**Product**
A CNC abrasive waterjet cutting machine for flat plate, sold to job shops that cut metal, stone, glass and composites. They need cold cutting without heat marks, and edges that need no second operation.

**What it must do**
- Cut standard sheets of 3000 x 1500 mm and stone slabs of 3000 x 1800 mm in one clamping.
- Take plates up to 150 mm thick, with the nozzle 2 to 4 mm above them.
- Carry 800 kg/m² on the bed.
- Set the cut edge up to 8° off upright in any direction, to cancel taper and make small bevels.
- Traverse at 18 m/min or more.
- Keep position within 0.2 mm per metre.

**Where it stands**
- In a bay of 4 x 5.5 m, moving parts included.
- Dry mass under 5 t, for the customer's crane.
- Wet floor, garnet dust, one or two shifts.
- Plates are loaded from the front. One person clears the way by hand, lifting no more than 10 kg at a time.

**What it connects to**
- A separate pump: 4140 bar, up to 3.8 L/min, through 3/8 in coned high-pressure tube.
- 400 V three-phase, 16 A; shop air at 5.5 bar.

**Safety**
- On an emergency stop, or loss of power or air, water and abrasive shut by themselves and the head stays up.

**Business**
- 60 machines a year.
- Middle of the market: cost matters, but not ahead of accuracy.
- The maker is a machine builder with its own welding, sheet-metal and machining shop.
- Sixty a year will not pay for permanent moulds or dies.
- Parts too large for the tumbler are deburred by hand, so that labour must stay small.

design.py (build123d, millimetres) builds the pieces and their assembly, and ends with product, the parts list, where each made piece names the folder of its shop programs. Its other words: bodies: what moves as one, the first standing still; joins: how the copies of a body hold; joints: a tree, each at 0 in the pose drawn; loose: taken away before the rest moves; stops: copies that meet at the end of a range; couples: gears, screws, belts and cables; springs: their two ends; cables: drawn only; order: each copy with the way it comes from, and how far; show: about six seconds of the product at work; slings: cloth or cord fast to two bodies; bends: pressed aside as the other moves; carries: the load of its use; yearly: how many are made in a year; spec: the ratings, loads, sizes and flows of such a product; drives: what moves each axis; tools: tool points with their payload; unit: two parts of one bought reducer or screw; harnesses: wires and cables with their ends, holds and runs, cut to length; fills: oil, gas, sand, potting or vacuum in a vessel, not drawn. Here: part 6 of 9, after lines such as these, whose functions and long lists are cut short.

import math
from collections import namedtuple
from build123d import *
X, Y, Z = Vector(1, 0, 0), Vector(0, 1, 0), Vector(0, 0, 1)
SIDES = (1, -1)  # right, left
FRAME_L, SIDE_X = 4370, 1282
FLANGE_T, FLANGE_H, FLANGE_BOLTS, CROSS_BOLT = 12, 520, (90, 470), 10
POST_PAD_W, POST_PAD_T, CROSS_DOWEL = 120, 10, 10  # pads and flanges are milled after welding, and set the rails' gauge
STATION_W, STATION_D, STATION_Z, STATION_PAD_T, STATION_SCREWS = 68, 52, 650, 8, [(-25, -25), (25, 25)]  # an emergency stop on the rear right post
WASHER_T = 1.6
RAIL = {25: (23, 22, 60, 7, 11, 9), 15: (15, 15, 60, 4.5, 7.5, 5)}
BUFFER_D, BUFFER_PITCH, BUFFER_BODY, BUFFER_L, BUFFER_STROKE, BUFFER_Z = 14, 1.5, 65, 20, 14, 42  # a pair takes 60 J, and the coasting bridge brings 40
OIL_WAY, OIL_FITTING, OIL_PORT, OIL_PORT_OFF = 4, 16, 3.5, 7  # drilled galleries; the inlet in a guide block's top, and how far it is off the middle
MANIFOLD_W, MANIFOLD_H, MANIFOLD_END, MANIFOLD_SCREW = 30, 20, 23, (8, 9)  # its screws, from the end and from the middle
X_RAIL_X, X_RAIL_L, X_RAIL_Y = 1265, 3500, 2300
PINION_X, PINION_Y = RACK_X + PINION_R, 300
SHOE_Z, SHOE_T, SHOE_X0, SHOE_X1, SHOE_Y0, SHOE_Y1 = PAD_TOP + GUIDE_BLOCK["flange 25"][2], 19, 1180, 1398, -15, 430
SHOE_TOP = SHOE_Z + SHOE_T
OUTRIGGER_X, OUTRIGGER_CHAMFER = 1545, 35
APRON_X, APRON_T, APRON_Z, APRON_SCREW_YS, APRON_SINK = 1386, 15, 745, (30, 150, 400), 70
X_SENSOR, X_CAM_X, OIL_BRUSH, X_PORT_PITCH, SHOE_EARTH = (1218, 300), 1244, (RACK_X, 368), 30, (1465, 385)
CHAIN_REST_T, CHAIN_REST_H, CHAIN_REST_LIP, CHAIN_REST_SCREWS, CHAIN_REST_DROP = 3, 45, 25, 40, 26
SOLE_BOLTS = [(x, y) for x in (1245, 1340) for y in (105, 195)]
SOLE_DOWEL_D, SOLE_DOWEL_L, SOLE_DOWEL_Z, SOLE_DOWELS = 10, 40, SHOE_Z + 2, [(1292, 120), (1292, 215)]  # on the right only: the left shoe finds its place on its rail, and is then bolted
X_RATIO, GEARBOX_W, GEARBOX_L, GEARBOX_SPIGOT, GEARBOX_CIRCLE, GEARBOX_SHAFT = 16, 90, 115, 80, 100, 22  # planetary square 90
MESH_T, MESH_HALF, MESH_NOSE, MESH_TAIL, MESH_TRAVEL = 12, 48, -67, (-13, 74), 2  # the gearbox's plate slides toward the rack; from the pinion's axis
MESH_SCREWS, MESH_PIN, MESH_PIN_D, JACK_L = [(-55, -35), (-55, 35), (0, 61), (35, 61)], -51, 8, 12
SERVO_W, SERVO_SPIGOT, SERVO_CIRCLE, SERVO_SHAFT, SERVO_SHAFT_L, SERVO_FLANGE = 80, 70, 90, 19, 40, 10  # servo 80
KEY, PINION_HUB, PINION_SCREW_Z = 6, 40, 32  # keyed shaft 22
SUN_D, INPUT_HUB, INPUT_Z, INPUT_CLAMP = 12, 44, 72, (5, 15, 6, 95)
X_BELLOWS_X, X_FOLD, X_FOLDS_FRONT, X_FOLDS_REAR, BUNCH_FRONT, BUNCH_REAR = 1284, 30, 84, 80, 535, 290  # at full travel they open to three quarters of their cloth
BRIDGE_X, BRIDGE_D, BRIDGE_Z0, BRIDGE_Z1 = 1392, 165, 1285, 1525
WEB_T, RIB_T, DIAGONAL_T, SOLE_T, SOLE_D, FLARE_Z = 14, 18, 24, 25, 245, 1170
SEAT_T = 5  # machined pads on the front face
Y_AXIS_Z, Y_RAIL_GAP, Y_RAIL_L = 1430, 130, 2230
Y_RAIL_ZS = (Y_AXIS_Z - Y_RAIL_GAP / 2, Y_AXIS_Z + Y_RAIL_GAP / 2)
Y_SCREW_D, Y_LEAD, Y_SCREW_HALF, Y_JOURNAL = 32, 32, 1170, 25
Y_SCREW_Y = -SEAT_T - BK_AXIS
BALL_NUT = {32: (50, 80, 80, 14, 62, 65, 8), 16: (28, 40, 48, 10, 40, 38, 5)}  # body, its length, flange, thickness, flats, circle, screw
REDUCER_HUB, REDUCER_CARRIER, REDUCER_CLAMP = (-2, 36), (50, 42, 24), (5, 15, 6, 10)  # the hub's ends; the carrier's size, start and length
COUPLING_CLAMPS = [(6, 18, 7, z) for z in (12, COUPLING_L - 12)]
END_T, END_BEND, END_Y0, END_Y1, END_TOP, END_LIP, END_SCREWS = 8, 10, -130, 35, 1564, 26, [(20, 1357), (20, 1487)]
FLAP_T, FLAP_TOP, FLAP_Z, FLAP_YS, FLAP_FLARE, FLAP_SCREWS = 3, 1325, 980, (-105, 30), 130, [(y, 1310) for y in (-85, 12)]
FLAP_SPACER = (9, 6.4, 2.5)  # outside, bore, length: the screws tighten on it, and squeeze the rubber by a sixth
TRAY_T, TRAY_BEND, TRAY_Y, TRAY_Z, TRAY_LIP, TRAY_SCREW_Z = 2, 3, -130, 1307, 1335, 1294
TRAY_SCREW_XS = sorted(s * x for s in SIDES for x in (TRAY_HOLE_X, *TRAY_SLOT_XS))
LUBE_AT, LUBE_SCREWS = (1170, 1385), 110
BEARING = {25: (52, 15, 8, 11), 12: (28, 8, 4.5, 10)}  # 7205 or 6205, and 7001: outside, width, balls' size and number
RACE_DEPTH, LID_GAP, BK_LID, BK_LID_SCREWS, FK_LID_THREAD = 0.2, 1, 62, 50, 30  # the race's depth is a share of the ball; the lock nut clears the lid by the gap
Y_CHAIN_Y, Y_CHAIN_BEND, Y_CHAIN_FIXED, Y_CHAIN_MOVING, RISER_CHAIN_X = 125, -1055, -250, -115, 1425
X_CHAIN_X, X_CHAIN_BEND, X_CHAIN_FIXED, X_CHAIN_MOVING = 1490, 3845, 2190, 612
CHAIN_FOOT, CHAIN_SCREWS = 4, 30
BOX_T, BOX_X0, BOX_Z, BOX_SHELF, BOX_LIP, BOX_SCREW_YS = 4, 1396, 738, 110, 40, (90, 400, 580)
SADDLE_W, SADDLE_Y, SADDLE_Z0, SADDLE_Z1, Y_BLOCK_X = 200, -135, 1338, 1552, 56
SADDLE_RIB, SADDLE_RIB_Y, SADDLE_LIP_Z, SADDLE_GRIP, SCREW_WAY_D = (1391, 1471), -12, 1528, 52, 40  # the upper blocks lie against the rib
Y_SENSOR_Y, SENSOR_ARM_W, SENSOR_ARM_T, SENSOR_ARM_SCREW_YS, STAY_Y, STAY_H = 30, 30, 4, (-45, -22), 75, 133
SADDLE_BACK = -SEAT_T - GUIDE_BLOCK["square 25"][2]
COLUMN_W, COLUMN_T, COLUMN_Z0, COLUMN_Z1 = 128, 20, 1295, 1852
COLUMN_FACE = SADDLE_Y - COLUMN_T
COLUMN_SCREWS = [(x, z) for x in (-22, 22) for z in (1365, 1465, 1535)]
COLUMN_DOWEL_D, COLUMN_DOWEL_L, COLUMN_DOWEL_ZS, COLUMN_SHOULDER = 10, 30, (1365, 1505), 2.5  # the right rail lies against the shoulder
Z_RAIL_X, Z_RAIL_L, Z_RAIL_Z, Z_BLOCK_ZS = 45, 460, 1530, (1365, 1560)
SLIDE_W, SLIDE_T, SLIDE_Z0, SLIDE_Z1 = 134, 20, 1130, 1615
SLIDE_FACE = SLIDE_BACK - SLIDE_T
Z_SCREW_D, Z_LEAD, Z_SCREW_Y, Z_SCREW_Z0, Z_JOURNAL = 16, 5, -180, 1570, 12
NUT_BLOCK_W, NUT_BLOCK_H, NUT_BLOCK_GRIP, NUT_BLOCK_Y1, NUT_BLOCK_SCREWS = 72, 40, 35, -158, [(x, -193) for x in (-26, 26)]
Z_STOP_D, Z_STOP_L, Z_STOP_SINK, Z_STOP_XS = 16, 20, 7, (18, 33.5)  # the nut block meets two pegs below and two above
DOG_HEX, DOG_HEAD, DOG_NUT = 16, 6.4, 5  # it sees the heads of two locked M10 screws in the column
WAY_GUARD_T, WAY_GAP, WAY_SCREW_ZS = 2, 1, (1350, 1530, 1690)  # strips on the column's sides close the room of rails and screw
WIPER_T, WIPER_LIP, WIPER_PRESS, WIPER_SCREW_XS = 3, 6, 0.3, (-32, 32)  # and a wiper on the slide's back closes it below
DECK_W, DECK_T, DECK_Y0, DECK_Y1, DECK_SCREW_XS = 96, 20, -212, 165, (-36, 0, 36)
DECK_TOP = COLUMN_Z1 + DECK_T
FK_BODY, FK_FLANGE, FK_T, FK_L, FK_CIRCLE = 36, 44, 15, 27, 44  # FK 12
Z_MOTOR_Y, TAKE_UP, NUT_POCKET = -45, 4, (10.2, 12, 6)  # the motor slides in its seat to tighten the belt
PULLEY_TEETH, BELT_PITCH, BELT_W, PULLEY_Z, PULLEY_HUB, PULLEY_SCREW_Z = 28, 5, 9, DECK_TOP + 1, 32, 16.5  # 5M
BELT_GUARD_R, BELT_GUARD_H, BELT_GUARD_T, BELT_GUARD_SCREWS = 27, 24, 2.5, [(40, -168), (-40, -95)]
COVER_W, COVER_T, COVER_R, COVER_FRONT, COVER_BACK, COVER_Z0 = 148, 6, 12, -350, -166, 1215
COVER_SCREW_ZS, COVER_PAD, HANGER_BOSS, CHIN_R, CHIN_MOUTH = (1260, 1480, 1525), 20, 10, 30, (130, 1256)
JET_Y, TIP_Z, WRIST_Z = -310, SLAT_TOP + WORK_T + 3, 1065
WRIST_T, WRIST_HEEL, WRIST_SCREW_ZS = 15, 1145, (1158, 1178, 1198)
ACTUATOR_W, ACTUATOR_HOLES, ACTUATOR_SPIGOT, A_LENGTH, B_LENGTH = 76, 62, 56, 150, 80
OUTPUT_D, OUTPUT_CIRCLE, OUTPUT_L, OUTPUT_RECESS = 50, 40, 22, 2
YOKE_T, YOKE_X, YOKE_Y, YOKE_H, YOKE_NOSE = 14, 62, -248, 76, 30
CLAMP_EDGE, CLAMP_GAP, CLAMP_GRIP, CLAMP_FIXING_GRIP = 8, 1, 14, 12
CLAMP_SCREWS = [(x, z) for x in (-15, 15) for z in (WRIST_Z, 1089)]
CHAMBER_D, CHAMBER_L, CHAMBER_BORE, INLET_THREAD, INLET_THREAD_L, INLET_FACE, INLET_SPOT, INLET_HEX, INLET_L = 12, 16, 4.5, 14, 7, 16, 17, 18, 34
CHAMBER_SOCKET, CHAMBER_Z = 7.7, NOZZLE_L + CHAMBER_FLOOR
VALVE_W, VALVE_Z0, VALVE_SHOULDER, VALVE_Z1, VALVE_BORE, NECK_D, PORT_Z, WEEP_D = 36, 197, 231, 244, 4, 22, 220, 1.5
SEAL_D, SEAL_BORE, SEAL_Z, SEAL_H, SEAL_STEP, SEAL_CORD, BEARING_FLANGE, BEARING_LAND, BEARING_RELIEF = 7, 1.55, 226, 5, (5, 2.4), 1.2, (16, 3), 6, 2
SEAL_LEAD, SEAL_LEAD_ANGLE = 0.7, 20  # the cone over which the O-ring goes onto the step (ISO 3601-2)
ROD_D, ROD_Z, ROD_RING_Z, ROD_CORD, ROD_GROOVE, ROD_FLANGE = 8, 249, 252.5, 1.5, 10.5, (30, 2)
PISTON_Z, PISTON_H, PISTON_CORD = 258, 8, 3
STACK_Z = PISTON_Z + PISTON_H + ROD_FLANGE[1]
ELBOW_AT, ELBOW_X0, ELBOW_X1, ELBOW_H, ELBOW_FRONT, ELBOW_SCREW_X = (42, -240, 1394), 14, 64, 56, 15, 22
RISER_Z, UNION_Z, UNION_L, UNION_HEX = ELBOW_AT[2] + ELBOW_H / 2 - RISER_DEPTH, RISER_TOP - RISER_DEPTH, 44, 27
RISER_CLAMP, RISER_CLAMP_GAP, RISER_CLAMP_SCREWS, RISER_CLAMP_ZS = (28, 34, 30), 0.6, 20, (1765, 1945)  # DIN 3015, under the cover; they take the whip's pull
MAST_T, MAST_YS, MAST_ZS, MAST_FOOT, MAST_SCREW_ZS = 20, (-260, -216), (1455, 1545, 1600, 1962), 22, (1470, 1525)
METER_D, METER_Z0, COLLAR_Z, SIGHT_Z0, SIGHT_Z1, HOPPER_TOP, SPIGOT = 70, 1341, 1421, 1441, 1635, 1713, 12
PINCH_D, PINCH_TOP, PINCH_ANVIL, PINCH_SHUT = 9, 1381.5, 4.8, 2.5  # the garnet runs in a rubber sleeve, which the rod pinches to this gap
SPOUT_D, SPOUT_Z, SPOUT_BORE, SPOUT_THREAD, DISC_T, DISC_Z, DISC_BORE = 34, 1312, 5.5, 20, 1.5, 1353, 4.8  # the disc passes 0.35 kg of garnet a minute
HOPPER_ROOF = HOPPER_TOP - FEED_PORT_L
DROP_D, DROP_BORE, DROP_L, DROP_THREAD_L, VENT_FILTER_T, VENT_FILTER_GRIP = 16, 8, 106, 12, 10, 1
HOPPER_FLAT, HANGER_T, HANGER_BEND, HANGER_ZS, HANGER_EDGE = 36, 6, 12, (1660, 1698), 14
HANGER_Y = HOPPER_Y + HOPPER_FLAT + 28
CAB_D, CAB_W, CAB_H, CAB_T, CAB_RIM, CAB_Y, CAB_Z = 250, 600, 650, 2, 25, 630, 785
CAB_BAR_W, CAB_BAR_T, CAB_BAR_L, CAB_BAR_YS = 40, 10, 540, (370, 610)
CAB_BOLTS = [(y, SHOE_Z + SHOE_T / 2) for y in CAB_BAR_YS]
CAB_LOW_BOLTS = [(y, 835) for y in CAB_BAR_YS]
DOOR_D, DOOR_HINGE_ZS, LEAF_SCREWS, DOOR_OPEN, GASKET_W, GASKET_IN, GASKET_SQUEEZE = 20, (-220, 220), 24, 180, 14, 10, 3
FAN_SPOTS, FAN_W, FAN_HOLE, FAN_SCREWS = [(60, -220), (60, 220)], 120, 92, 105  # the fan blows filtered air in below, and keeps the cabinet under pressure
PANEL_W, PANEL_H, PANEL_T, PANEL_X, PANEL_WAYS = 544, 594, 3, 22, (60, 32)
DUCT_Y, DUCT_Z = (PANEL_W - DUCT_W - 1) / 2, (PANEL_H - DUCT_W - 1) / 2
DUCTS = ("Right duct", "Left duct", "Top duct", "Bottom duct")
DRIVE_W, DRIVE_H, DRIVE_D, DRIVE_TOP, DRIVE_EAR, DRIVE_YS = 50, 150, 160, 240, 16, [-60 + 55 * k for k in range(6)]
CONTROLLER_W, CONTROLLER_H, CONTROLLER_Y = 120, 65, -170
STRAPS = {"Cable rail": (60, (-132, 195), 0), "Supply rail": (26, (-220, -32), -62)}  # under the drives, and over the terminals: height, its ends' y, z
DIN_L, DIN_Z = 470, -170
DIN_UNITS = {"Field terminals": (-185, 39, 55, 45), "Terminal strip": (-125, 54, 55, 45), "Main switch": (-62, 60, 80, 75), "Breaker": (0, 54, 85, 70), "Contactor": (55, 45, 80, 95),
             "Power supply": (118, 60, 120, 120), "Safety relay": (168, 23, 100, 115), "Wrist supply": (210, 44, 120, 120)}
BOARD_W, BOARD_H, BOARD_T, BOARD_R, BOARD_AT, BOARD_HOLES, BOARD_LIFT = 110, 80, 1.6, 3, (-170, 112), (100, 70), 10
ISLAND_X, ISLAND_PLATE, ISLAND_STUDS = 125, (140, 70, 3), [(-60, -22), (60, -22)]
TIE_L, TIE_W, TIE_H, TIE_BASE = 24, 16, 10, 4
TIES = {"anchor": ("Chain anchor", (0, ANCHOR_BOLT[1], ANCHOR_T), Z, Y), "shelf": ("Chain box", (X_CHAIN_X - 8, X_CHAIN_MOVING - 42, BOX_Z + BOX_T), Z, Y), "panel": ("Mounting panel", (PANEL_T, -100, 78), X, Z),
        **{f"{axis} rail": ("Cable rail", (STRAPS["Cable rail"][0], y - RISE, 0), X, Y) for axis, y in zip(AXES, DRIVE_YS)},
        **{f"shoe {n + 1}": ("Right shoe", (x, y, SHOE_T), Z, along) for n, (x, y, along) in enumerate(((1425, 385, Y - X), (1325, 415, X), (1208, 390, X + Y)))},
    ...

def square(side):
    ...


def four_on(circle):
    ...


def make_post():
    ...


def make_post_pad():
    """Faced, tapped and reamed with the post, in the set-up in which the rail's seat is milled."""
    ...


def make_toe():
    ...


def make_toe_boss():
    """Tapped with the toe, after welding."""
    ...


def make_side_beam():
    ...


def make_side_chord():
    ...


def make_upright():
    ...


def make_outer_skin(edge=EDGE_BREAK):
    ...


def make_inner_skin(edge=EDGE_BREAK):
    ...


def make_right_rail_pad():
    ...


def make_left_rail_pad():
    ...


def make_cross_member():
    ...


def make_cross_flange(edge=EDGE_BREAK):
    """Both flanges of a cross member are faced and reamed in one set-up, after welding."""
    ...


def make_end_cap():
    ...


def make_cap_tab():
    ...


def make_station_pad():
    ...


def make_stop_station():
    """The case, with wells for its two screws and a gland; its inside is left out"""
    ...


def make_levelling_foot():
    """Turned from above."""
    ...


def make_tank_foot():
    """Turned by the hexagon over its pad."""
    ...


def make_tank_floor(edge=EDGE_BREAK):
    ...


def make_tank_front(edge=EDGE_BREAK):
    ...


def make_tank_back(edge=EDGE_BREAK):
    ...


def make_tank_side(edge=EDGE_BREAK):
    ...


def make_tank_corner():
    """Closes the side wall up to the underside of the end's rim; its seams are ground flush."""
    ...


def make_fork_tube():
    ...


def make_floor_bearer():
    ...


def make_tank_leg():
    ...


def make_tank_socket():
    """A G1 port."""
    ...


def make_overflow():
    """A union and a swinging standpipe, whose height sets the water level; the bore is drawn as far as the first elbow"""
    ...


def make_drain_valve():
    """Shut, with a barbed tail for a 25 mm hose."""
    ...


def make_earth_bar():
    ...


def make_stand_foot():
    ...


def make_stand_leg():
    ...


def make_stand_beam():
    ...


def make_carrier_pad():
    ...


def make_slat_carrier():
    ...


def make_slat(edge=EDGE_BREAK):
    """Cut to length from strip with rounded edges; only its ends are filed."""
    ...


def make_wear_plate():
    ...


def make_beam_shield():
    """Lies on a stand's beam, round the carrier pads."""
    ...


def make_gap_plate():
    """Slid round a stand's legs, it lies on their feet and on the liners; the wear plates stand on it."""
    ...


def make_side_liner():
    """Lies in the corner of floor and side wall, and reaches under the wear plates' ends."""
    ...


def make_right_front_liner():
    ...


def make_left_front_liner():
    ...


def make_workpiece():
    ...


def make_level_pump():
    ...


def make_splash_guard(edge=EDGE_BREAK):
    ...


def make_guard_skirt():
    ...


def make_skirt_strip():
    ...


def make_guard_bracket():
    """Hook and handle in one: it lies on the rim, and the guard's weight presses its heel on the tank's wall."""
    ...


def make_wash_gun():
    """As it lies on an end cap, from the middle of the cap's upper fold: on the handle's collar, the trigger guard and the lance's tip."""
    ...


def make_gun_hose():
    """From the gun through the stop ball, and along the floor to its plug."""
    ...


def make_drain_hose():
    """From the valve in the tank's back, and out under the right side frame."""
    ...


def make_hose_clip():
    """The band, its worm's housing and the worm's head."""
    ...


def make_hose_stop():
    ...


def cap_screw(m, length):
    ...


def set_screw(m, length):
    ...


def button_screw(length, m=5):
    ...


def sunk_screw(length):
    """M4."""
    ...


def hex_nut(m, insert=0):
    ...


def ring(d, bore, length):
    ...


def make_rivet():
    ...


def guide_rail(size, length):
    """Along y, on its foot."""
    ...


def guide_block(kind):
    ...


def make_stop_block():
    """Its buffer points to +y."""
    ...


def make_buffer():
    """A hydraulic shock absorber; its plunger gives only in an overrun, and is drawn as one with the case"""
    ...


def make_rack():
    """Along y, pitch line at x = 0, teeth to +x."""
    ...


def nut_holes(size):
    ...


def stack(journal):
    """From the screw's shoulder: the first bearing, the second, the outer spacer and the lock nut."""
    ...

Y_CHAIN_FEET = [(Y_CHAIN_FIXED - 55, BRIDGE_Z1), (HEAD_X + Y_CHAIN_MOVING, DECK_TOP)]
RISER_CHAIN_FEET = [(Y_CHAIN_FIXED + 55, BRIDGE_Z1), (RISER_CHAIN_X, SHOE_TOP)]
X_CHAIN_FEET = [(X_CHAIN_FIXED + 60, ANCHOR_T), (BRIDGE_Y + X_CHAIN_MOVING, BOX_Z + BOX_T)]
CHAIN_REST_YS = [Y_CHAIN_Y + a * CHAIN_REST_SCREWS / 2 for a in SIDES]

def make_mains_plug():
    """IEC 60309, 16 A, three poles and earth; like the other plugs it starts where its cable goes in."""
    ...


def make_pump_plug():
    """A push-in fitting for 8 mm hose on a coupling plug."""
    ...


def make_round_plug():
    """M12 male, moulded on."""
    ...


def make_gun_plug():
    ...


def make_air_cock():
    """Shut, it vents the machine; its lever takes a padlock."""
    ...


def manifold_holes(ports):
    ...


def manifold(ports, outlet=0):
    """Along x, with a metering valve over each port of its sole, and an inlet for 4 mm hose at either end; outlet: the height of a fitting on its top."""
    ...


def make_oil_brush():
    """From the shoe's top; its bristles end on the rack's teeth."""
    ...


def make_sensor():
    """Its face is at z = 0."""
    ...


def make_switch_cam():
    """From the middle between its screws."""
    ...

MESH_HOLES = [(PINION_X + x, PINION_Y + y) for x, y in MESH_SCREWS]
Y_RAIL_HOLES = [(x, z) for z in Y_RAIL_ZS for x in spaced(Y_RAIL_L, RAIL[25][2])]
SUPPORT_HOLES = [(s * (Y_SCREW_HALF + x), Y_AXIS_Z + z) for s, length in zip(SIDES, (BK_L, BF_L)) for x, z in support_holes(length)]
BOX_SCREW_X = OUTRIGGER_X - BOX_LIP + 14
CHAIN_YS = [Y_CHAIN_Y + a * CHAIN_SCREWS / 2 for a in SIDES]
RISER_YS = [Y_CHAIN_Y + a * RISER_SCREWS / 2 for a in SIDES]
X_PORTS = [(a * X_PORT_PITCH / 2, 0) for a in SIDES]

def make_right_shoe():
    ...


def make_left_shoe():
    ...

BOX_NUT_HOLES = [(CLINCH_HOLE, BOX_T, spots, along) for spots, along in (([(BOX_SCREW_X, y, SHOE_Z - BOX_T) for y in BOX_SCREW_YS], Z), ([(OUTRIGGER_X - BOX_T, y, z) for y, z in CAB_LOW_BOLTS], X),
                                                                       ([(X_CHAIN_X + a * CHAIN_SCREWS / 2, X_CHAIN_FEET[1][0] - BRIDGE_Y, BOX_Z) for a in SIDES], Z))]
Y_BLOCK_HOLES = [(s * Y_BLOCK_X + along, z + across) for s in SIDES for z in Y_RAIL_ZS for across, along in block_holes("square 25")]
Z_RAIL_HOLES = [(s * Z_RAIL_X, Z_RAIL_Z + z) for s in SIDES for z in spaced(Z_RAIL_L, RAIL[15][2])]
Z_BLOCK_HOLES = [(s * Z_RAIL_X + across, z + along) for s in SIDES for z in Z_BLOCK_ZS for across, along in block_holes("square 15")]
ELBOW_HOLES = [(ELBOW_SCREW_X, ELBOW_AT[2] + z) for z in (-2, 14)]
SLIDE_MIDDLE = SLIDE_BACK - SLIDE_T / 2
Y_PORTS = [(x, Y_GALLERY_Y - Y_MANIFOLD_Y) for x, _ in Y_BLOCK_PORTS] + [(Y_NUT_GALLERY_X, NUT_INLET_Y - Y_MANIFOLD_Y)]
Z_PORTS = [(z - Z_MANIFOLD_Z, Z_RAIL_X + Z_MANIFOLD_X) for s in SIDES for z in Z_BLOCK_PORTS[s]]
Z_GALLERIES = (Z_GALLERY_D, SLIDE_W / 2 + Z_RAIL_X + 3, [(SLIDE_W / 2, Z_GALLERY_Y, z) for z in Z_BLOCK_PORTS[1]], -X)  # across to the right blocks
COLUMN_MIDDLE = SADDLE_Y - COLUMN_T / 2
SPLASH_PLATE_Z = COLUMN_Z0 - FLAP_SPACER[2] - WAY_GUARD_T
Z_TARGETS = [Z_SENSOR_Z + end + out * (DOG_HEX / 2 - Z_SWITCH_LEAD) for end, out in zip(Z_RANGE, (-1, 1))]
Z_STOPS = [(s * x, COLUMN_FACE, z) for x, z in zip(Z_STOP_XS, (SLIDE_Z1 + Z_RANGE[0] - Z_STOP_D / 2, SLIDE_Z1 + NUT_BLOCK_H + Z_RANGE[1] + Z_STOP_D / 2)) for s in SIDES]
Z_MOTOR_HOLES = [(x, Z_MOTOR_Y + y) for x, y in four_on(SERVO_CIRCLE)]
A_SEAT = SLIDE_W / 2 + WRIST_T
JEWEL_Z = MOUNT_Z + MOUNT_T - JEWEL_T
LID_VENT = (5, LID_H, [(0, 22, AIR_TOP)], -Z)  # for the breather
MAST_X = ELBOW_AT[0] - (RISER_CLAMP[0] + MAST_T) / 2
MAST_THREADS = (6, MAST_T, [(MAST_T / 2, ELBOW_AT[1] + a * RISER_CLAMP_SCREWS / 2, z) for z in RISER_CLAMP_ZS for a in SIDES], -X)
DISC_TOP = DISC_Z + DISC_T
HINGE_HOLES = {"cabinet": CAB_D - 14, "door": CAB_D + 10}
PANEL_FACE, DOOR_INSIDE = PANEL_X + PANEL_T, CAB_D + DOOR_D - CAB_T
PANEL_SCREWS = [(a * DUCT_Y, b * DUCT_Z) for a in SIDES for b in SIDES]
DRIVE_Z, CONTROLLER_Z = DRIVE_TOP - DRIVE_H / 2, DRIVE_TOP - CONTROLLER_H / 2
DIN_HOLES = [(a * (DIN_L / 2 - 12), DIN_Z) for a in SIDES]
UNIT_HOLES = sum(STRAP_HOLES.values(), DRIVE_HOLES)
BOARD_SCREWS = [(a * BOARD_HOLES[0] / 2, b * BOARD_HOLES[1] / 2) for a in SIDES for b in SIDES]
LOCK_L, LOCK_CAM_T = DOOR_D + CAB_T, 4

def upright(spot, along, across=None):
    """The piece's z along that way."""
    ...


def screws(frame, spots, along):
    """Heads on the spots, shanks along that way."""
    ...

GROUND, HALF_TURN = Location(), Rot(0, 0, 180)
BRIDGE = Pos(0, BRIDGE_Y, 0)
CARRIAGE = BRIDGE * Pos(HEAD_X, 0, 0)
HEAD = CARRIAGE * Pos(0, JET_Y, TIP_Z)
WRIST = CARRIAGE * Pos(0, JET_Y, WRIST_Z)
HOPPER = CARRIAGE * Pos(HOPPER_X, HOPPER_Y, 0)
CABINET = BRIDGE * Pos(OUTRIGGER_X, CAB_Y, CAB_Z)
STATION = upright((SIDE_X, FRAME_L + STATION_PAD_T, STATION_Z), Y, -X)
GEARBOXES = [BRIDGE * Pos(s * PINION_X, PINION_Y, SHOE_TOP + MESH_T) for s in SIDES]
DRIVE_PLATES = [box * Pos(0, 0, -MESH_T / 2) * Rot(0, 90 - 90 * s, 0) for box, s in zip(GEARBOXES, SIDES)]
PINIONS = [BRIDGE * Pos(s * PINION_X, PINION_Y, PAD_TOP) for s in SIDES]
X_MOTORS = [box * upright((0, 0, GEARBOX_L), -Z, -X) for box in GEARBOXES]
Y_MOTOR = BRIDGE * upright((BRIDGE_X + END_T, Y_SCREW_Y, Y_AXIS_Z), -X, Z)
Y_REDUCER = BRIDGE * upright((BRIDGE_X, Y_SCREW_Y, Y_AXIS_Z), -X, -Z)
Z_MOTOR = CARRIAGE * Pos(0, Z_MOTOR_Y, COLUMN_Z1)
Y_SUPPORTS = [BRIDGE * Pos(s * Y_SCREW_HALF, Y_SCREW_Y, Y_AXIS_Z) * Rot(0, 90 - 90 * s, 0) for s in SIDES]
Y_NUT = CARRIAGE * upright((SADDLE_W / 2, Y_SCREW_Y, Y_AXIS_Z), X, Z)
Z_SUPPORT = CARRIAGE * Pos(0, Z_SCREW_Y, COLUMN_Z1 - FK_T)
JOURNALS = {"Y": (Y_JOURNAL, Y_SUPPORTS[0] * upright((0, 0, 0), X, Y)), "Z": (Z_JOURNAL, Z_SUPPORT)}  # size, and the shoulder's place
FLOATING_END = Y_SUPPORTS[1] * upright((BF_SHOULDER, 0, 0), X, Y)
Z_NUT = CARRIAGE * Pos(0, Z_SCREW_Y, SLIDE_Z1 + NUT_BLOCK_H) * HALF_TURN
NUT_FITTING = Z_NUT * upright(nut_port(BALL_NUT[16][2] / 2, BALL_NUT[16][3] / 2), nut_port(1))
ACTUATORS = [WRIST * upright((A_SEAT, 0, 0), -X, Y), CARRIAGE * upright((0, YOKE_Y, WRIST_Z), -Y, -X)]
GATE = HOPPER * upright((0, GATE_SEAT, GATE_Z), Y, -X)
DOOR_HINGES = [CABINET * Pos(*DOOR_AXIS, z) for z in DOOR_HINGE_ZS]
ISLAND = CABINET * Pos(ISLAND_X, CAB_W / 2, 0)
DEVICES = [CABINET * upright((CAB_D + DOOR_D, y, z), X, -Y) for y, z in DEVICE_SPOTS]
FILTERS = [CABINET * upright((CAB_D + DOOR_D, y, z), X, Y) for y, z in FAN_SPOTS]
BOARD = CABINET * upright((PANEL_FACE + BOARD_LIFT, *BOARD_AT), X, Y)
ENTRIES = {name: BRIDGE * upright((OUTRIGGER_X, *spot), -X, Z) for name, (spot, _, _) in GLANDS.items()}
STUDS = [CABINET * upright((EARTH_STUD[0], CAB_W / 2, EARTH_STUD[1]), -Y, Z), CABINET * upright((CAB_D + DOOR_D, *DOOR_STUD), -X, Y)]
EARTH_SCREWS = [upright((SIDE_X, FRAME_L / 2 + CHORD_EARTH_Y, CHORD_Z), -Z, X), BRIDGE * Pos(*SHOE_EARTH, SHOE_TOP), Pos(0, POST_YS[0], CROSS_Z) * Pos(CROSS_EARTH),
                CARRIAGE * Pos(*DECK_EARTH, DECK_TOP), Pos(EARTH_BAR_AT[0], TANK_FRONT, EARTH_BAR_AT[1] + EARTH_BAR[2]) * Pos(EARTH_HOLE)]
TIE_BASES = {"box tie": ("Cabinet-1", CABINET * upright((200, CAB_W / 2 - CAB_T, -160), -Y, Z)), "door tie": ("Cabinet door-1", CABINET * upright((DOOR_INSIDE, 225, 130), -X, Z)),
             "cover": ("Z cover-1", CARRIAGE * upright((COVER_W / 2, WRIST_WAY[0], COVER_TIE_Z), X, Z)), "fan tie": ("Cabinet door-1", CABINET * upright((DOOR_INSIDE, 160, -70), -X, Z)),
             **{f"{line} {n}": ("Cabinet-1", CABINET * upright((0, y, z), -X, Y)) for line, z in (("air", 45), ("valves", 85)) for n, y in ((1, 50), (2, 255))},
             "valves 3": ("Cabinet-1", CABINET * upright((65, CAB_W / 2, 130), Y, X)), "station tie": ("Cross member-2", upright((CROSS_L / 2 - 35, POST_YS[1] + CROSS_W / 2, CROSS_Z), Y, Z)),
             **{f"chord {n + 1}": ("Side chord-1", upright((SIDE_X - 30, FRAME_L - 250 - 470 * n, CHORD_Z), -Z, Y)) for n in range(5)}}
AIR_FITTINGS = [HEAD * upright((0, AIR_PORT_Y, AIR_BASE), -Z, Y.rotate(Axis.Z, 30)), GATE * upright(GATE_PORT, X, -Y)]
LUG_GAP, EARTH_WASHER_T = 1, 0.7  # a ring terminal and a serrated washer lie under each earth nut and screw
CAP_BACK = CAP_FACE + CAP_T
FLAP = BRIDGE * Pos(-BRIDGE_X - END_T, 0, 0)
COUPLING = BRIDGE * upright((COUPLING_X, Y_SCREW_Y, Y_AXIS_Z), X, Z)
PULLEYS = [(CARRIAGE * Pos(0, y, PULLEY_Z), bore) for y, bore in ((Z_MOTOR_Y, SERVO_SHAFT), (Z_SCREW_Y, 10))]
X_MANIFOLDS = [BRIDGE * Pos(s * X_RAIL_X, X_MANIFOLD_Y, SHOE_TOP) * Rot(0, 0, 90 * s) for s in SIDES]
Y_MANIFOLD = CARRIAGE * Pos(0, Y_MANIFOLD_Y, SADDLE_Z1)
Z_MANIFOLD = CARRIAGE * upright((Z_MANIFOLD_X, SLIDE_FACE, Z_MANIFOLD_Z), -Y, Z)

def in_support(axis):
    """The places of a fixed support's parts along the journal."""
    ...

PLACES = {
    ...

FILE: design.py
    "Manifold screw": [p for place, ports in zip((*X_MANIFOLDS, Y_MANIFOLD, Z_MANIFOLD), (X_PORTS, X_PORTS, Y_PORTS, Z_PORTS))
                       for p in screws(place, [(u, v, MANIFOLD_H) for u, v in manifold_holes(ports)], -Z)],
    "Gallery plug": screws(BRIDGE, [(s * X_RAIL_X, SHOE_Y0 + 1, SHOE_Z + SHOE_T / 2) for s in SIDES], Y),
    "Oil brush": [BRIDGE * Pos(s * OIL_BRUSH[0], OIL_BRUSH[1], SHOE_TOP) for s in SIDES],
    "Pinion apron": [BRIDGE * Pos(s * APRON_X, 0, 0) for s in SIDES],
    "Apron screw": screws(BRIDGE, [(s * APRON_X, y, APRON_Z + APRON_SINK) for s in SIDES for y in APRON_SCREW_YS], Z),
    "Drive plate": DRIVE_PLATES,
    "Jack pin": [BRIDGE * Pos(s * (PINION_X + MESH_PIN), PINION_Y, SHOE_Z) for s in SIDES],
    "Jack screw": [plate * upright((MESH_PIN - MESH_PIN_D / 2 - JACK_L, 0, 0), -X) for plate in DRIVE_PLATES],
    **{f"Drive plate {name}": screws(BRIDGE, [(s * x, y, SHOE_TOP + MESH_T + up) for s in SIDES for x, y in MESH_HOLES], -Z) for name, up in (("washer", 0), ("screw", WASHER_T))},
    "Gearbox": GEARBOXES,
    "Gearbox output": GEARBOXES,
    "Gearbox input": GEARBOXES,
    "Input screw": [box * upright(INPUT_CLAMP[1:], Y) for box in GEARBOXES] + [Y_REDUCER * upright(REDUCER_CLAMP[1:], Y)],
    "Gearbox screw": [p for box in GEARBOXES for p in screws(box, [(x, y, 10) for x, y in four_on(GEARBOX_CIRCLE)], -Z)],
    "Pinion": PINIONS,
    "Pinion screw": [pinion * upright((0, -GEARBOX_SHAFT / 2 - 8, PINION_SCREW_Z), -Y) for pinion in PINIONS],
    "X motor": X_MOTORS,
    "X motor shaft": X_MOTORS,
    "Motor screw": [p for motor in X_MOTORS for p in screws(motor, [(x, y, -SERVO_FLANGE) for x, y in four_on(SERVO_CIRCLE)], Z)],
    "Left front bellows": [Pos(-X_BELLOWS_X, CAP_BACK, 0)],
    "Left rear bellows": [BRIDGE * Pos(-X_BELLOWS_X, SHOE_Y1, 0)],
    "Right front bellows": [Pos(X_BELLOWS_X, CAP_BACK, 0)],
    "Right rear bellows": [Pos(X_BELLOWS_X, FRAME_L - CAP_BACK - BUNCH_REAR, 0)],
    # bridge and Y axis
    "Bridge": [BRIDGE],
    "Sole bolt": screws(BRIDGE, [(s * x, y, SHOE_TOP + SOLE_T) for s in SIDES for x, y in SOLE_BOLTS], -Z),
    "Sole dowel": [BRIDGE * Pos(x, y, SOLE_DOWEL_Z) for x, y in SOLE_DOWELS],
    "Y rail": [BRIDGE * upright((0, -SEAT_T, z), -Y, Z) for z in Y_RAIL_ZS],
    "Y rail screw": screws(BRIDGE, [(x, RAIL[25][5] - RAIL[25][1] - SEAT_T, z) for x, z in Y_RAIL_HOLES], Y),
    "Y block": [CARRIAGE * upright((s * Y_BLOCK_X, -SEAT_T, z), -Y, Z * -way) for z, way in zip(Y_RAIL_ZS, SIDES) for s in SIDES],
    "Y ball screw": [BRIDGE * upright((0, Y_SCREW_Y, Y_AXIS_Z), X)],
    "Y ball nut": [Y_NUT],
    "Y nut screw": screws(Y_NUT, [(x, y, BALL_NUT[32][3]) for x, y in nut_holes(32)], -Z),
    "Fixed support": Y_SUPPORTS[:1],
    "Support lid screw": screws(JOURNALS["Y"][1], [(u, v, stack(Y_JOURNAL)[3] - LID_GAP) for u, v in square(BK_LID_SCREWS)], -Z),
    **in_support("Y"),
    "Floating support": Y_SUPPORTS[1:],
    "Floating bearing outer": [FLOATING_END],
    "Floating bearing inner": [FLOATING_END],
    "Circlip": [FLOATING_END * Pos(0, 0, BEARING[Y_JOURNAL][1])],
    "Support screw": screws(BRIDGE, [(x, -SEAT_T - 59, z) for x, z in SUPPORT_HOLES], Y),
    "Coupling": [COUPLING],
    "Coupling screw": screws(COUPLING, [clamp[1:] for clamp in COUPLING_CLAMPS], -Y),
    "Y motor": [Y_MOTOR],
    "Y motor shaft": [Y_MOTOR],
    "Y motor screw": screws(Y_MOTOR, [(x, y, -SERVO_FLANGE) for x, y in four_on(SERVO_CIRCLE)], Z),
    **{name: [Y_REDUCER] for name in ("Y gearbox", "Y gearbox input", "Y gearbox output")},
    "Right bridge end": [BRIDGE * Pos(BRIDGE_X, 0, 0)],
    "Left bridge end": [BRIDGE * Pos(-BRIDGE_X, 0, 0)],
    "Bridge end screw": [p for s in SIDES for p in screws(BRIDGE, [(s * (BRIDGE_X + END_T), y, z) for y, z in END_SCREWS], X * -s)],
    "Chain rest": [BRIDGE * Pos(BRIDGE_X, 0, BRIDGE_Z1)],
    "Chain rest screw": screws(BRIDGE, [(BRIDGE_X + CHAIN_REST_T, y, BRIDGE_Z1 - CHAIN_REST_DROP) for y in CHAIN_REST_YS], -X),
    "Splash flap": [FLAP],
    **{f"Flap {name}": screws(FLAP, [(-out, y, z) for y, z in FLAP_SCREWS], X) for name, out in (("spacer", 0), ("washer", FLAP_SPACER[2]), ("screw", FLAP_SPACER[2] + WASHER_T))},
    "Bellows tray": [BRIDGE],
    "Tray screw": screws(BRIDGE, [(x, -TRAY_T, TRAY_SCREW_Z) for x in TRAY_SCREW_XS], Y),
    "Right bridge bellows": [CARRIAGE * Pos(SADDLE_W / 2, 0, 0)],
    "Left bridge bellows": [BRIDGE * Pos(-BRIDGE_X, 0, 0)],
    "Lubricator": [BRIDGE * Pos(LUBE_AT[0], WEB_T, LUBE_AT[1])],
    "Lubricator screw": screws(BRIDGE, [(LUBE_AT[0] + a * LUBE_SCREWS / 2, WEB_T + 5, LUBE_AT[1]) for a in SIDES], -Y),
    # chains
    "Chain box": [BRIDGE],
    "Chain box nut": [p for _, _, spots, along in BOX_NUT_HOLES for p in screws(BRIDGE, spots, along)],
    "Chain box screw": screws(BRIDGE, [(BOX_SCREW_X, y, SHOE_TOP - 7) for y in BOX_SCREW_YS], -Z),
    "Chain anchor": [Pos(X_CHAIN_X, X_CHAIN_FEET[0][0], 0)],
    "Floor chain": [Pos(X_CHAIN_X, 0, 0)],
    **{name: screws(GROUND, [(X_CHAIN_X + a * CHAIN_SCREWS / 2, y, z + CHAIN_FOOT) for a in SIDES], -Z) for name, (y, z) in zip(("Floor chain screw", "Shelf screw"), X_CHAIN_FEET)},
    "Riser chain": [BRIDGE * Pos(0, Y_CHAIN_Y, 0)],
    "Bridge chain": [BRIDGE * Pos(0, Y_CHAIN_Y, 0)],
    "Chain screw": screws(BRIDGE, [(x, y, z + CHAIN_FOOT) for x, z in RISER_CHAIN_FEET + Y_CHAIN_FEET for y in (RISER_YS if z == SHOE_TOP else CHAIN_YS)], -Z),
    # carriage and Z axis
    "Saddle": [CARRIAGE],
    "Saddle screw": screws(CARRIAGE, [(x, SADDLE_BACK - SADDLE_GRIP, z) for x, z in Y_BLOCK_HOLES], Y),
    "Y manifold": [Y_MANIFOLD],
    "Sensor arm": [CARRIAGE * Pos(0, 0, SADDLE_Z1)],
    "Sensor arm screw": screws(CARRIAGE, [(0, y, SADDLE_Z1 + SENSOR_ARM_T) for y in SENSOR_ARM_SCREW_YS], -Z),
    "Column": [CARRIAGE],
    "Column screw": screws(CARRIAGE, [(x, COLUMN_FACE + 9, z) for x, z in COLUMN_SCREWS], Y),
    "Column dowel": [CARRIAGE * upright((0, SADDLE_Y + 12, z), -Y) for z in COLUMN_DOWEL_ZS],
    "Deck": [CARRIAGE * Pos(0, 0, COLUMN_Z1)],
    "Deck screw": screws(CARRIAGE, [(x, COLUMN_MIDDLE, DECK_TOP - 9) for x in DECK_SCREW_XS], -Z),
    "Z rail": [CARRIAGE * upright((s * Z_RAIL_X, COLUMN_FACE, Z_RAIL_Z), -Y, X) for s in SIDES],
    "Z rail screw": screws(CARRIAGE, [(x, COLUMN_FACE - RAIL[15][1] + RAIL[15][5], z) for x, z in Z_RAIL_HOLES], Y),
    "Z block": [CARRIAGE * upright((s * Z_RAIL_X, COLUMN_FACE, z), -Y, X * -s) for s in SIDES for z in Z_BLOCK_ZS],
    "Z stop": screws(CARRIAGE, Z_STOPS, Y),
    "Z stop screw": screws(CARRIAGE, [(x, y - Z_STOP_L + Z_STOP_SINK, z) for x, y, z in Z_STOPS], Y),
    "Way guard": [CARRIAGE * Pos(s * (COLUMN_W + WAY_GUARD_T) / 2, 0, 0) for s in SIDES],
    "Way guard screw": [p for s in SIDES for p in screws(CARRIAGE, [(s * (COLUMN_W / 2 + WAY_GUARD_T), COLUMN_MIDDLE, z) for z in WAY_SCREW_ZS], X * -s)],
    "Way wiper": [CARRIAGE * Pos(0, 0, COLUMN_Z0 - WIPER_T)],
    "Splash plate": [CARRIAGE * Pos(0, 0, SPLASH_PLATE_Z)],
    **{f"Wiper {name}": screws(CARRIAGE, [(x, COLUMN_MIDDLE, z) for x in WIPER_SCREW_XS], Z) for name, z in (("spacer", COLUMN_Z0), ("screw", SPLASH_PLATE_Z))},
    "Z ball screw": [Z_SUPPORT],
    "Z support": [Z_SUPPORT],
    **in_support("Z"),
    "Z support screw": screws(Z_SUPPORT, [(x, y, 5) for x, y in four_on(FK_CIRCLE)], Z),
    "Z ball nut": [Z_NUT],
    "Z nut screw": screws(Z_NUT, [(x, y, BALL_NUT[16][3]) for x, y in nut_holes(16)], -Z),
    "Z nut block": [CARRIAGE * Pos(0, 0, SLIDE_Z1)],

    "Nut block screw": screws(CARRIAGE, [(x, y, SLIDE_Z1 + NUT_BLOCK_GRIP) for x, y in NUT_BLOCK_SCREWS], -Z),
    "Z motor": [Z_MOTOR],
    "Z motor shaft": [Z_MOTOR],
    "Z motor screw": screws(Z_MOTOR, [(x, y, -SERVO_FLANGE) for x, y in four_on(SERVO_CIRCLE)], Z),
    "Z motor nut": [CARRIAGE * Pos(x, y, DECK_TOP - NUT_POCKET[2]) * Rot(0, 0, 90) for x, y in Z_MOTOR_HOLES],
    "Motor pulley": [PULLEYS[0][0]],
    "Screw pulley": [PULLEYS[1][0]],
    "Pulley screw": [place * upright(way * (bore / 2 + 6) + Z * PULLEY_SCREW_Z, way) for place, bore in PULLEYS for way in (X, Y)],
    "Z belt": [CARRIAGE * Pos(0, (Z_MOTOR_Y + Z_SCREW_Y) / 2, PULLEY_Z + 2)],
    "Belt guard": [CARRIAGE * Pos(0, 0, DECK_TOP)],
    "Belt guard screw": screws(CARRIAGE, [(x, y, DECK_TOP + 4) for x, y in BELT_GUARD_SCREWS], -Z),
    "Z slide": [CARRIAGE],
    "Slide screw": screws(CARRIAGE, [(x, SLIDE_FACE + 5, z) for x, z in Z_BLOCK_HOLES], Y),
    **{name: [CARRIAGE * upright((0, COLUMN_FACE - out, z), -Y, X) for z in Z_TARGETS] for name, out in (("Switch screw", DOG_NUT), ("Switch screw nut", 0))},
    "Z manifold": [Z_MANIFOLD],
    "Slide plug": screws(CARRIAGE, [(x - 0.5, y, z) for x, y, z in Z_GALLERIES[2]], -X),
    "Oil fitting": [NUT_FITTING],
    "Z cover": [CARRIAGE],
    "Cover screw": [p for s in SIDES for p in screws(CARRIAGE, [(s * COVER_W / 2, SLIDE_MIDDLE, z) for z in COVER_SCREW_ZS], X * -s)],
    # wrist
    "Wrist bracket": [CARRIAGE * Pos(SLIDE_W / 2, 0, 0)],
    "Wrist screw": screws(CARRIAGE, [(A_SEAT, SLIDE_MIDDLE, z) for z in WRIST_SCREW_ZS], -X),
    "A actuator": ACTUATORS[:1],
    "A output": ACTUATORS[:1],
    "B actuator": ACTUATORS[1:],
    "B output": ACTUATORS[1:],
    "Actuator screw": [p for unit in ACTUATORS for p in screws(unit, [(x, y, -8) for x, y in square(ACTUATOR_HOLES)], Z)],
    "Tilt yoke": [WRIST],
    "Yoke screw": screws(ACTUATORS[0], [(x, y, OUTPUT_L + YOKE_T - OUTPUT_RECESS - 5) for x, y in four_on(OUTPUT_CIRCLE)], -Z),
    "Head clamp": [CARRIAGE],
    "Clamp fixing screw": screws(ACTUATORS[1], [(x, y, OUTPUT_L + CLAMP_FIXING_GRIP) for x, y in four_on(OUTPUT_CIRCLE)], -Z),
    "Clamp cap": [CARRIAGE],
    "Clamp screw": screws(CARRIAGE, [(x, JET_Y - CLAMP_GAP / 2 - CLAMP_GRIP, z) for x, z in CLAMP_SCREWS], Y),
    # head and valve
    **{name: [HEAD] for name in ("Mixing tube", "Head body", "Collet", "Collet nut", "Orifice mount", "Inlet tube", "Gland nut", "Spray shield", "Valve body", "Valve seat", "Needle",
                                 "Needle seal", "Needle bearing", "Air cylinder", "Air piston", "Piston rod", "Air lid")},
    "Mixing chamber": [HEAD * Pos(0, 0, CHAMBER_Z)],
    "Abrasive inlet": [HEAD * upright((0, -CHAMBER_L / 2, CHAMBER_Z), -Y)],
    **{name: [HEAD * Pos(0, 0, JEWEL_Z)] for name in ("Jewel", "Jewel ring")},
    "Piston ring": [HEAD * Pos(0, 0, PISTON_Z + PISTON_H / 2)],
    "Rod ring": [HEAD * Pos(0, 0, ROD_RING_Z)],
    "Seal ring": [HEAD * Pos(0, 0, SEAL_Z + (SEAL_LEAD + SEAL_STEP[1]) / 2)],
    "Spring stack": [HEAD * Pos(0, 0, STACK_Z)],
    "Air fitting": AIR_FITTINGS,
    "Breather": screws(HEAD, *LID_VENT[2:]),
    # pressure line
    "Pressure loop": [CARRIAGE],
    "Loop sheath": [CARRIAGE],
    "Pressure elbow": [CARRIAGE],
    "Elbow screw": screws(CARRIAGE, [(x, ELBOW_AT[1] - ELBOW_FRONT, z) for x, z in ELBOW_HOLES], Y),
    "Pressure riser": [CARRIAGE * Pos(*ELBOW_AT[:2], RISER_Z)],
    "Pressure union": [CARRIAGE * Pos(*ELBOW_AT[:2], UNION_Z)],
    **dict.fromkeys(("Pressure gland", "Pressure collar"), [HEAD * upright((-VALVE_W / 2, 0, PORT_Z), -X), CARRIAGE * upright((ELBOW_X1, *ELBOW_AT[1:]), X)]),
    **dict.fromkeys(("Riser gland", "Riser collar"), [CARRIAGE * Pos(*ELBOW_AT[:2], ELBOW_AT[2] + ELBOW_H / 2), CARRIAGE * upright((*ELBOW_AT[:2], UNION_Z), -Z)]),
    "Riser mast": [CARRIAGE * Pos(MAST_X, 0, 0)],
    "Mast screw": screws(CARRIAGE, [(MAST_X, SLIDE_FACE - MAST_FOOT, z) for z in MAST_SCREW_ZS], Y),
    "Riser clamp": [CARRIAGE * Pos(*ELBOW_AT[:2], z) * turn for turn in (HALF_TURN, GROUND) for z in RISER_CLAMP_ZS],
    "Riser clamp screw": screws(CARRIAGE, [(ELBOW_AT[0] + RISER_CLAMP[0] / 2, y, z) for _, y, z in MAST_THREADS[2]], -X),
    # abrasive
    **{name: [HOPPER] for name in ("Hopper head", "Metering body", "Hopper spout")},
    "Sight tube": [HOPPER * Pos(0, 0, SIGHT_Z0)],
    "Metering disc": [HOPPER * Pos(0, 0, DISC_Z)],
    "Pinch tube": [HOPPER * Pos(0, 0, DISC_TOP)],
    "Throat nut": [HOPPER * Pos(0, 0, PINCH_TOP)],
    "Hopper feed": [HOPPER * Pos(0, 0, HOPPER_TOP)],
    "Drop tube": [HOPPER * Pos(0, 0, HOPPER_ROOF)],
    "Vent filter": [HOPPER * Pos(0, 0, HOPPER_ROOF - k * VENT_FILTER_T) for k in (1, 2)],
    "Gate cylinder": [GATE],
    "Gate rod": [GATE],
    "Hopper hanger": [CARRIAGE],
    "Hanger screw": screws(CARRIAGE, [(COVER_W / 2 + HANGER_T, HANGER_Y, z) for z in HANGER_ZS], -X),
    "Hopper screw": screws(HOPPER, [(0, HOPPER_FLAT + HANGER_T, z) for z in HANGER_ZS], -Y),
    "Abrasive hose": [CARRIAGE],
    # cabinet
    "Cabinet": [CABINET],
    "Cabinet end": [CABINET * Rot(turn, 0, 0) * Pos(0, 0, CAB_H / 2) for turn in (0, 180)],
    "Cabinet bar": [CABINET * Pos(CAB_T, y - CAB_Y, 0) for y in CAB_BAR_YS],
    **{name: screws(BRIDGE, [(OUTRIGGER_X + CAB_T + CAB_BAR_T, y, z) for y, z in spots], -X) for name, spots in (("Cabinet bolt", CAB_BOLTS), ("Cabinet screw", CAB_LOW_BOLTS))},
    **{name: [place] for name, place in ENTRIES.items()},
    **{f"{name} nut": [place * upright((0, 0, -CAB_T), -Z, Y)] for name, place in ENTRIES.items()},
    "Panel pillar": [CABINET * upright((CAB_T, y, z), X) for y, z in PANEL_SCREWS],
    "Pillar screw": screws(CABINET, [(0, y, z) for y, z in PANEL_SCREWS], X),
    "Valve island": [ISLAND],
    **{f"Island {name}": screws(ISLAND, [(x, y, z) for x, z in ISLAND_STUDS], -Y) for name, y in (("stud", -CAB_T), ("nut", ISLAND_PLATE[2]))},
    "Mounting panel": [CABINET * Pos(PANEL_X, 0, 0)],
    "Panel screw": screws(CABINET, [(PANEL_FACE, y, z) for y, z in PANEL_SCREWS], -X),
    **{name: [CABINET * Pos(PANEL_FACE, s * DUCT_Y, 0)] for name, s in zip(DUCTS[:2], SIDES)},
    **{name: [CABINET * Pos(PANEL_FACE, 0, s * DUCT_Z) * Rot(-90, 0, 0)] for name, s in zip(DUCTS[2:], SIDES)},
    "Servo drive": [CABINET * Pos(PANEL_FACE, y, DRIVE_Z) for y in DRIVE_YS[:4]],
    "Wrist drive": [CABINET * Pos(PANEL_FACE, y, DRIVE_Z) for y in DRIVE_YS[4:]],
    "Controller": [CABINET * Pos(PANEL_FACE, CONTROLLER_Y, CONTROLLER_Z)],
    **{name: [CABINET * Pos(PANEL_FACE, 0, z)] for name, (*_, z) in STRAPS.items()},
    "Drive screw": screws(CABINET, [(PANEL_FACE + 3, y, z) for y, z in UNIT_HOLES], -X),
    "DIN rail": [CABINET * Pos(PANEL_FACE, 0, DIN_Z)],
    "DIN rail screw": screws(CABINET, [(PANEL_FACE + 1, y, z) for y, z in DIN_HOLES], -X),
    **{name: [CABINET * Pos(PANEL_FACE, y, DIN_Z)] for name, (y, *_) in DIN_UNITS.items()},
    "Board pillar": [BOARD * Pos(u, v, -BOARD_LIFT) for u, v in BOARD_SCREWS],
    "Interface board": [BOARD],
    "Board screw": screws(BOARD, [(u, v, BOARD_T) for u, v in BOARD_SCREWS], -Z),
    "Cabinet door": [CABINET * Pos(CAB_D, 0, 0)],
    "Door seal": [CABINET],
    "Cabinet leaf": DOOR_HINGES,
    "Door leaf": DOOR_HINGES,
    "Leaf screw": screws(CABINET, [(x, CAB_W / 2 - CAB_T, z + a * LEAF_SCREWS / 2) for x in HINGE_HOLES.values() for z in DOOR_HINGE_ZS for a in SIDES], Y),
    "Filter fan": FILTERS[:1],
    "Outlet filter": FILTERS[1:],
    "Filter screw": [p for place in FILTERS for p in screws(place, [(u, v, -CAB_T) for u, v in square(FAN_SCREWS)], Z)],
    "Stop button": [DEVICES[0], STATION * Pos(0, 0, STATION_D)],
    "Isolator": DEVICES[1:2],
    "Door lock": DEVICES[2:3],
    "Lock spindle": DEVICES[2:3],
    "Reset button": DEVICES[3:],
    "Lock cam": [DEVICES[2] * Pos(0, 0, -LOCK_L)],
    "Lock screw": screws(DEVICES[2], [(0, 0, -LOCK_L - LOCK_CAM_T)], Z),
    "Device nut": [device * upright((0, 0, -CAB_T), -Z) for device in DEVICES],
    # earth bonds and cable ties
    "Earth stud": STUDS,
    "Earth washer": [place * Pos(0, 0, LUG_GAP) for place in EARTH_SCREWS] + [stud * Pos(0, 0, CAB_T + LUG_GAP) for stud in STUDS],
    "Earth nut": [stud * Pos(0, 0, CAB_T + LUG_GAP + EARTH_WASHER_T) for stud in STUDS],
    "Earth screw": [place * Pos(0, 0, LUG_GAP + EARTH_WASHER_T) for place in EARTH_SCREWS],
    "Tie base": [place for _, place in TIE_BASES.values()],
}
MOUNTS = {name: PLACES[piece][0] * upright(spot, normal, along) for name, (piece, spot, normal, along) in TIES.items()}
PLACES["Tie mount"] = list(MOUNTS.values())
PLACES["Tie screw"] = [mount * Pos(0, 0, TIE_BASE) for mount in MOUNTS.values()]


def copies(name, piece):
    return [place * piece for place in PLACES[name]]


if __name__ == "__main__":
    assembly = Compound(children=[
        *copies("Post", make_post()),  # Post
        *copies("Post pad", make_post_pad()),  # Post pad
        *copies("Toe", make_toe()),  # Toe
        *copies("Toe boss", make_toe_boss()),  # Toe boss
        *copies("Side beam", make_side_beam()),  # Side beam
        *copies("Side chord", make_side_chord()),  # Side chord
        *copies("Upright", make_upright()),  # Upright
        *copies("Outer skin", make_outer_skin()),  # Outer skin
        *copies("Inner skin", make_inner_skin()),  # Inner skin
        *copies("Right rail pad", make_right_rail_pad()),  # Right rail pad
        *copies("Left rail pad", make_left_rail_pad()),  # Left rail pad
        *copies("Cross member", make_cross_member()),  # Cross member
        *copies("Cross flange", make_cross_flange()),  # Cross flange
        *copies("Cross dowel", ring(CROSS_DOWEL, 0, 30)),  # Cross dowel
        *copies("Cross bolt", cap_screw(CROSS_BOLT, 30)),  # Cross bolt
        *copies("End cap", make_end_cap()),  # End cap
        *copies("Cap tab", make_cap_tab()),  # Cap tab
        *copies("Cap screw", cap_screw(8, 20)),  # Cap screw
        *copies("Station pad", make_station_pad()),  # Station pad
        *copies("Stop station", make_stop_station()),  # Stop station
        *copies("Station screw", cap_screw(4, 12)),  # Station screw
        *copies("Frame foot", make_levelling_foot()),  # Frame foot
        *copies("Frame foot nut", hex_nut(20)),  # Frame foot nut
        *copies("Tank floor", make_tank_floor()),  # Tank floor
        *copies("Tank front", make_tank_front()),  # Tank front
        *copies("Tank back", make_tank_back()),  # Tank back
        *copies("Tank side", make_tank_side()),  # Tank side
        *copies("Tank corner", make_tank_corner()),  # Tank corner
        *copies("Fork tube", make_fork_tube()),  # Fork tube
        *copies("Floor bearer", make_floor_bearer()),  # Floor bearer
        *copies("Tank leg", make_tank_leg()),  # Tank leg
        *copies("Tank foot", make_tank_foot()),  # Tank foot
        *copies("Tank foot nut", hex_nut(20)),  # Tank foot nut
        *copies("Tank socket", make_tank_socket()),  # Tank socket
        *copies("Overflow", make_overflow()),  # Overflow
        *copies("Drain valve", make_drain_valve()),  # Drain valve
        *copies("Earth bar", make_earth_bar()),  # Earth bar
        *copies("Stand foot", make_stand_foot()),  # Stand foot
        *copies("Stand leg", make_stand_leg()),  # Stand leg
        *copies("Stand beam", make_stand_beam()),  # Stand beam
        *copies("Side liner", make_side_liner()),  # Side liner
        *copies("Right front liner", make_right_front_liner()),  # Right front liner
        *copies("Left front liner", make_left_front_liner()),  # Left front liner
        *copies("Gap plate", make_gap_plate()),  # Gap plate
        *copies("Wear plate", make_wear_plate()),  # Wear plate
        *copies("Beam shield", make_beam_shield()),  # Beam shield
        *copies("Slat carrier", make_slat_carrier()),  # Slat carrier
        *copies("Carrier pad", make_carrier_pad()),  # Carrier pad
        *copies("Carrier bolt", cap_screw(10, 16)),  # Carrier bolt
        *copies("Slat", make_slat()),  # Slat
        *copies("Workpiece", make_workpiece()),  # Workpiece
        *copies("Level pump", make_level_pump()),  # Level pump
        *copies("Wash gun", make_wash_gun()),  # Wash gun
        *copies("Gun hose", make_gun_hose()),  # Gun hose
        *copies("Drain hose", make_drain_hose()),  # Drain hose
        *copies("Hose clip", make_hose_clip()),  # Hose clip
        *copies("Hose stop", make_hose_stop()),  # Hose stop
        *copies("Pump plug", make_pump_plug()),  # Pump plug
        *copies("Gun plug", make_gun_plug()),  # Gun plug
        *copies("Mains plug", make_mains_plug()),  # Mains plug
        *copies("Air cock", make_air_cock()),  # Air cock
        *copies("Data plug", make_round_plug()),  # Data plug
        *copies("Stop plug", make_round_plug()),  # Stop plug
        *copies("Splash guard", make_splash_guard()),  # Splash guard
        *copies("Guard skirt", make_guard_skirt()),  # Guard skirt
        *copies("Skirt strip", make_skirt_strip()),  # Skirt strip
        *copies("Skirt rivet", make_rivet()),  # Skirt rivet
        *copies("Guard bracket", make_guard_bracket()),  # Guard bracket
        *copies("Guard screw", button_screw(10)),  # Guard screw
        *copies("X rail", guide_rail(25, X_RAIL_L)),  # X rail
        *copies("X rail screw", cap_screw(6, 25)),  # X rail screw
        *copies("X block", guide_block("flange 25")),  # X block
        *copies("Rack", make_rack()),  # Rack
        *copies("Rack screw", cap_screw(6, 30)),  # Rack screw
        *copies("Stop block", make_stop_block()),  # Stop block
        *copies("Stop screw", cap_screw(8, 30)),  # Stop screw
        *copies("Buffer", make_buffer()),  # Buffer
        *copies("Buffer nut", hex_nut(BUFFER_D)),  # Buffer nut
        *copies("Switch cam", make_switch_cam()),  # Switch cam
        *copies("Cam screw", sunk_screw(12)),  # Cam screw
        *copies("End switch", make_sensor()),  # End switch
        *copies("Switch nut", hex_nut(12)),  # Switch nut
        *copies("Right shoe", make_right_shoe()),  # Right shoe
        *copies("Left shoe", make_left_shoe()),  # Left shoe
        *copies("Shoe screw", cap_screw(8, 20)),  # Shoe screw
        *copies("X manifold", manifold(X_PORTS, OIL_FITTING)),  # X manifold
        *copies("Manifold screw", cap_screw(5, 30)),  # Manifold screw
        *copies("Gallery plug", set_screw(5, 6)),  # Gallery plug
        *copies("Oil brush", make_oil_brush()),  # Oil brush
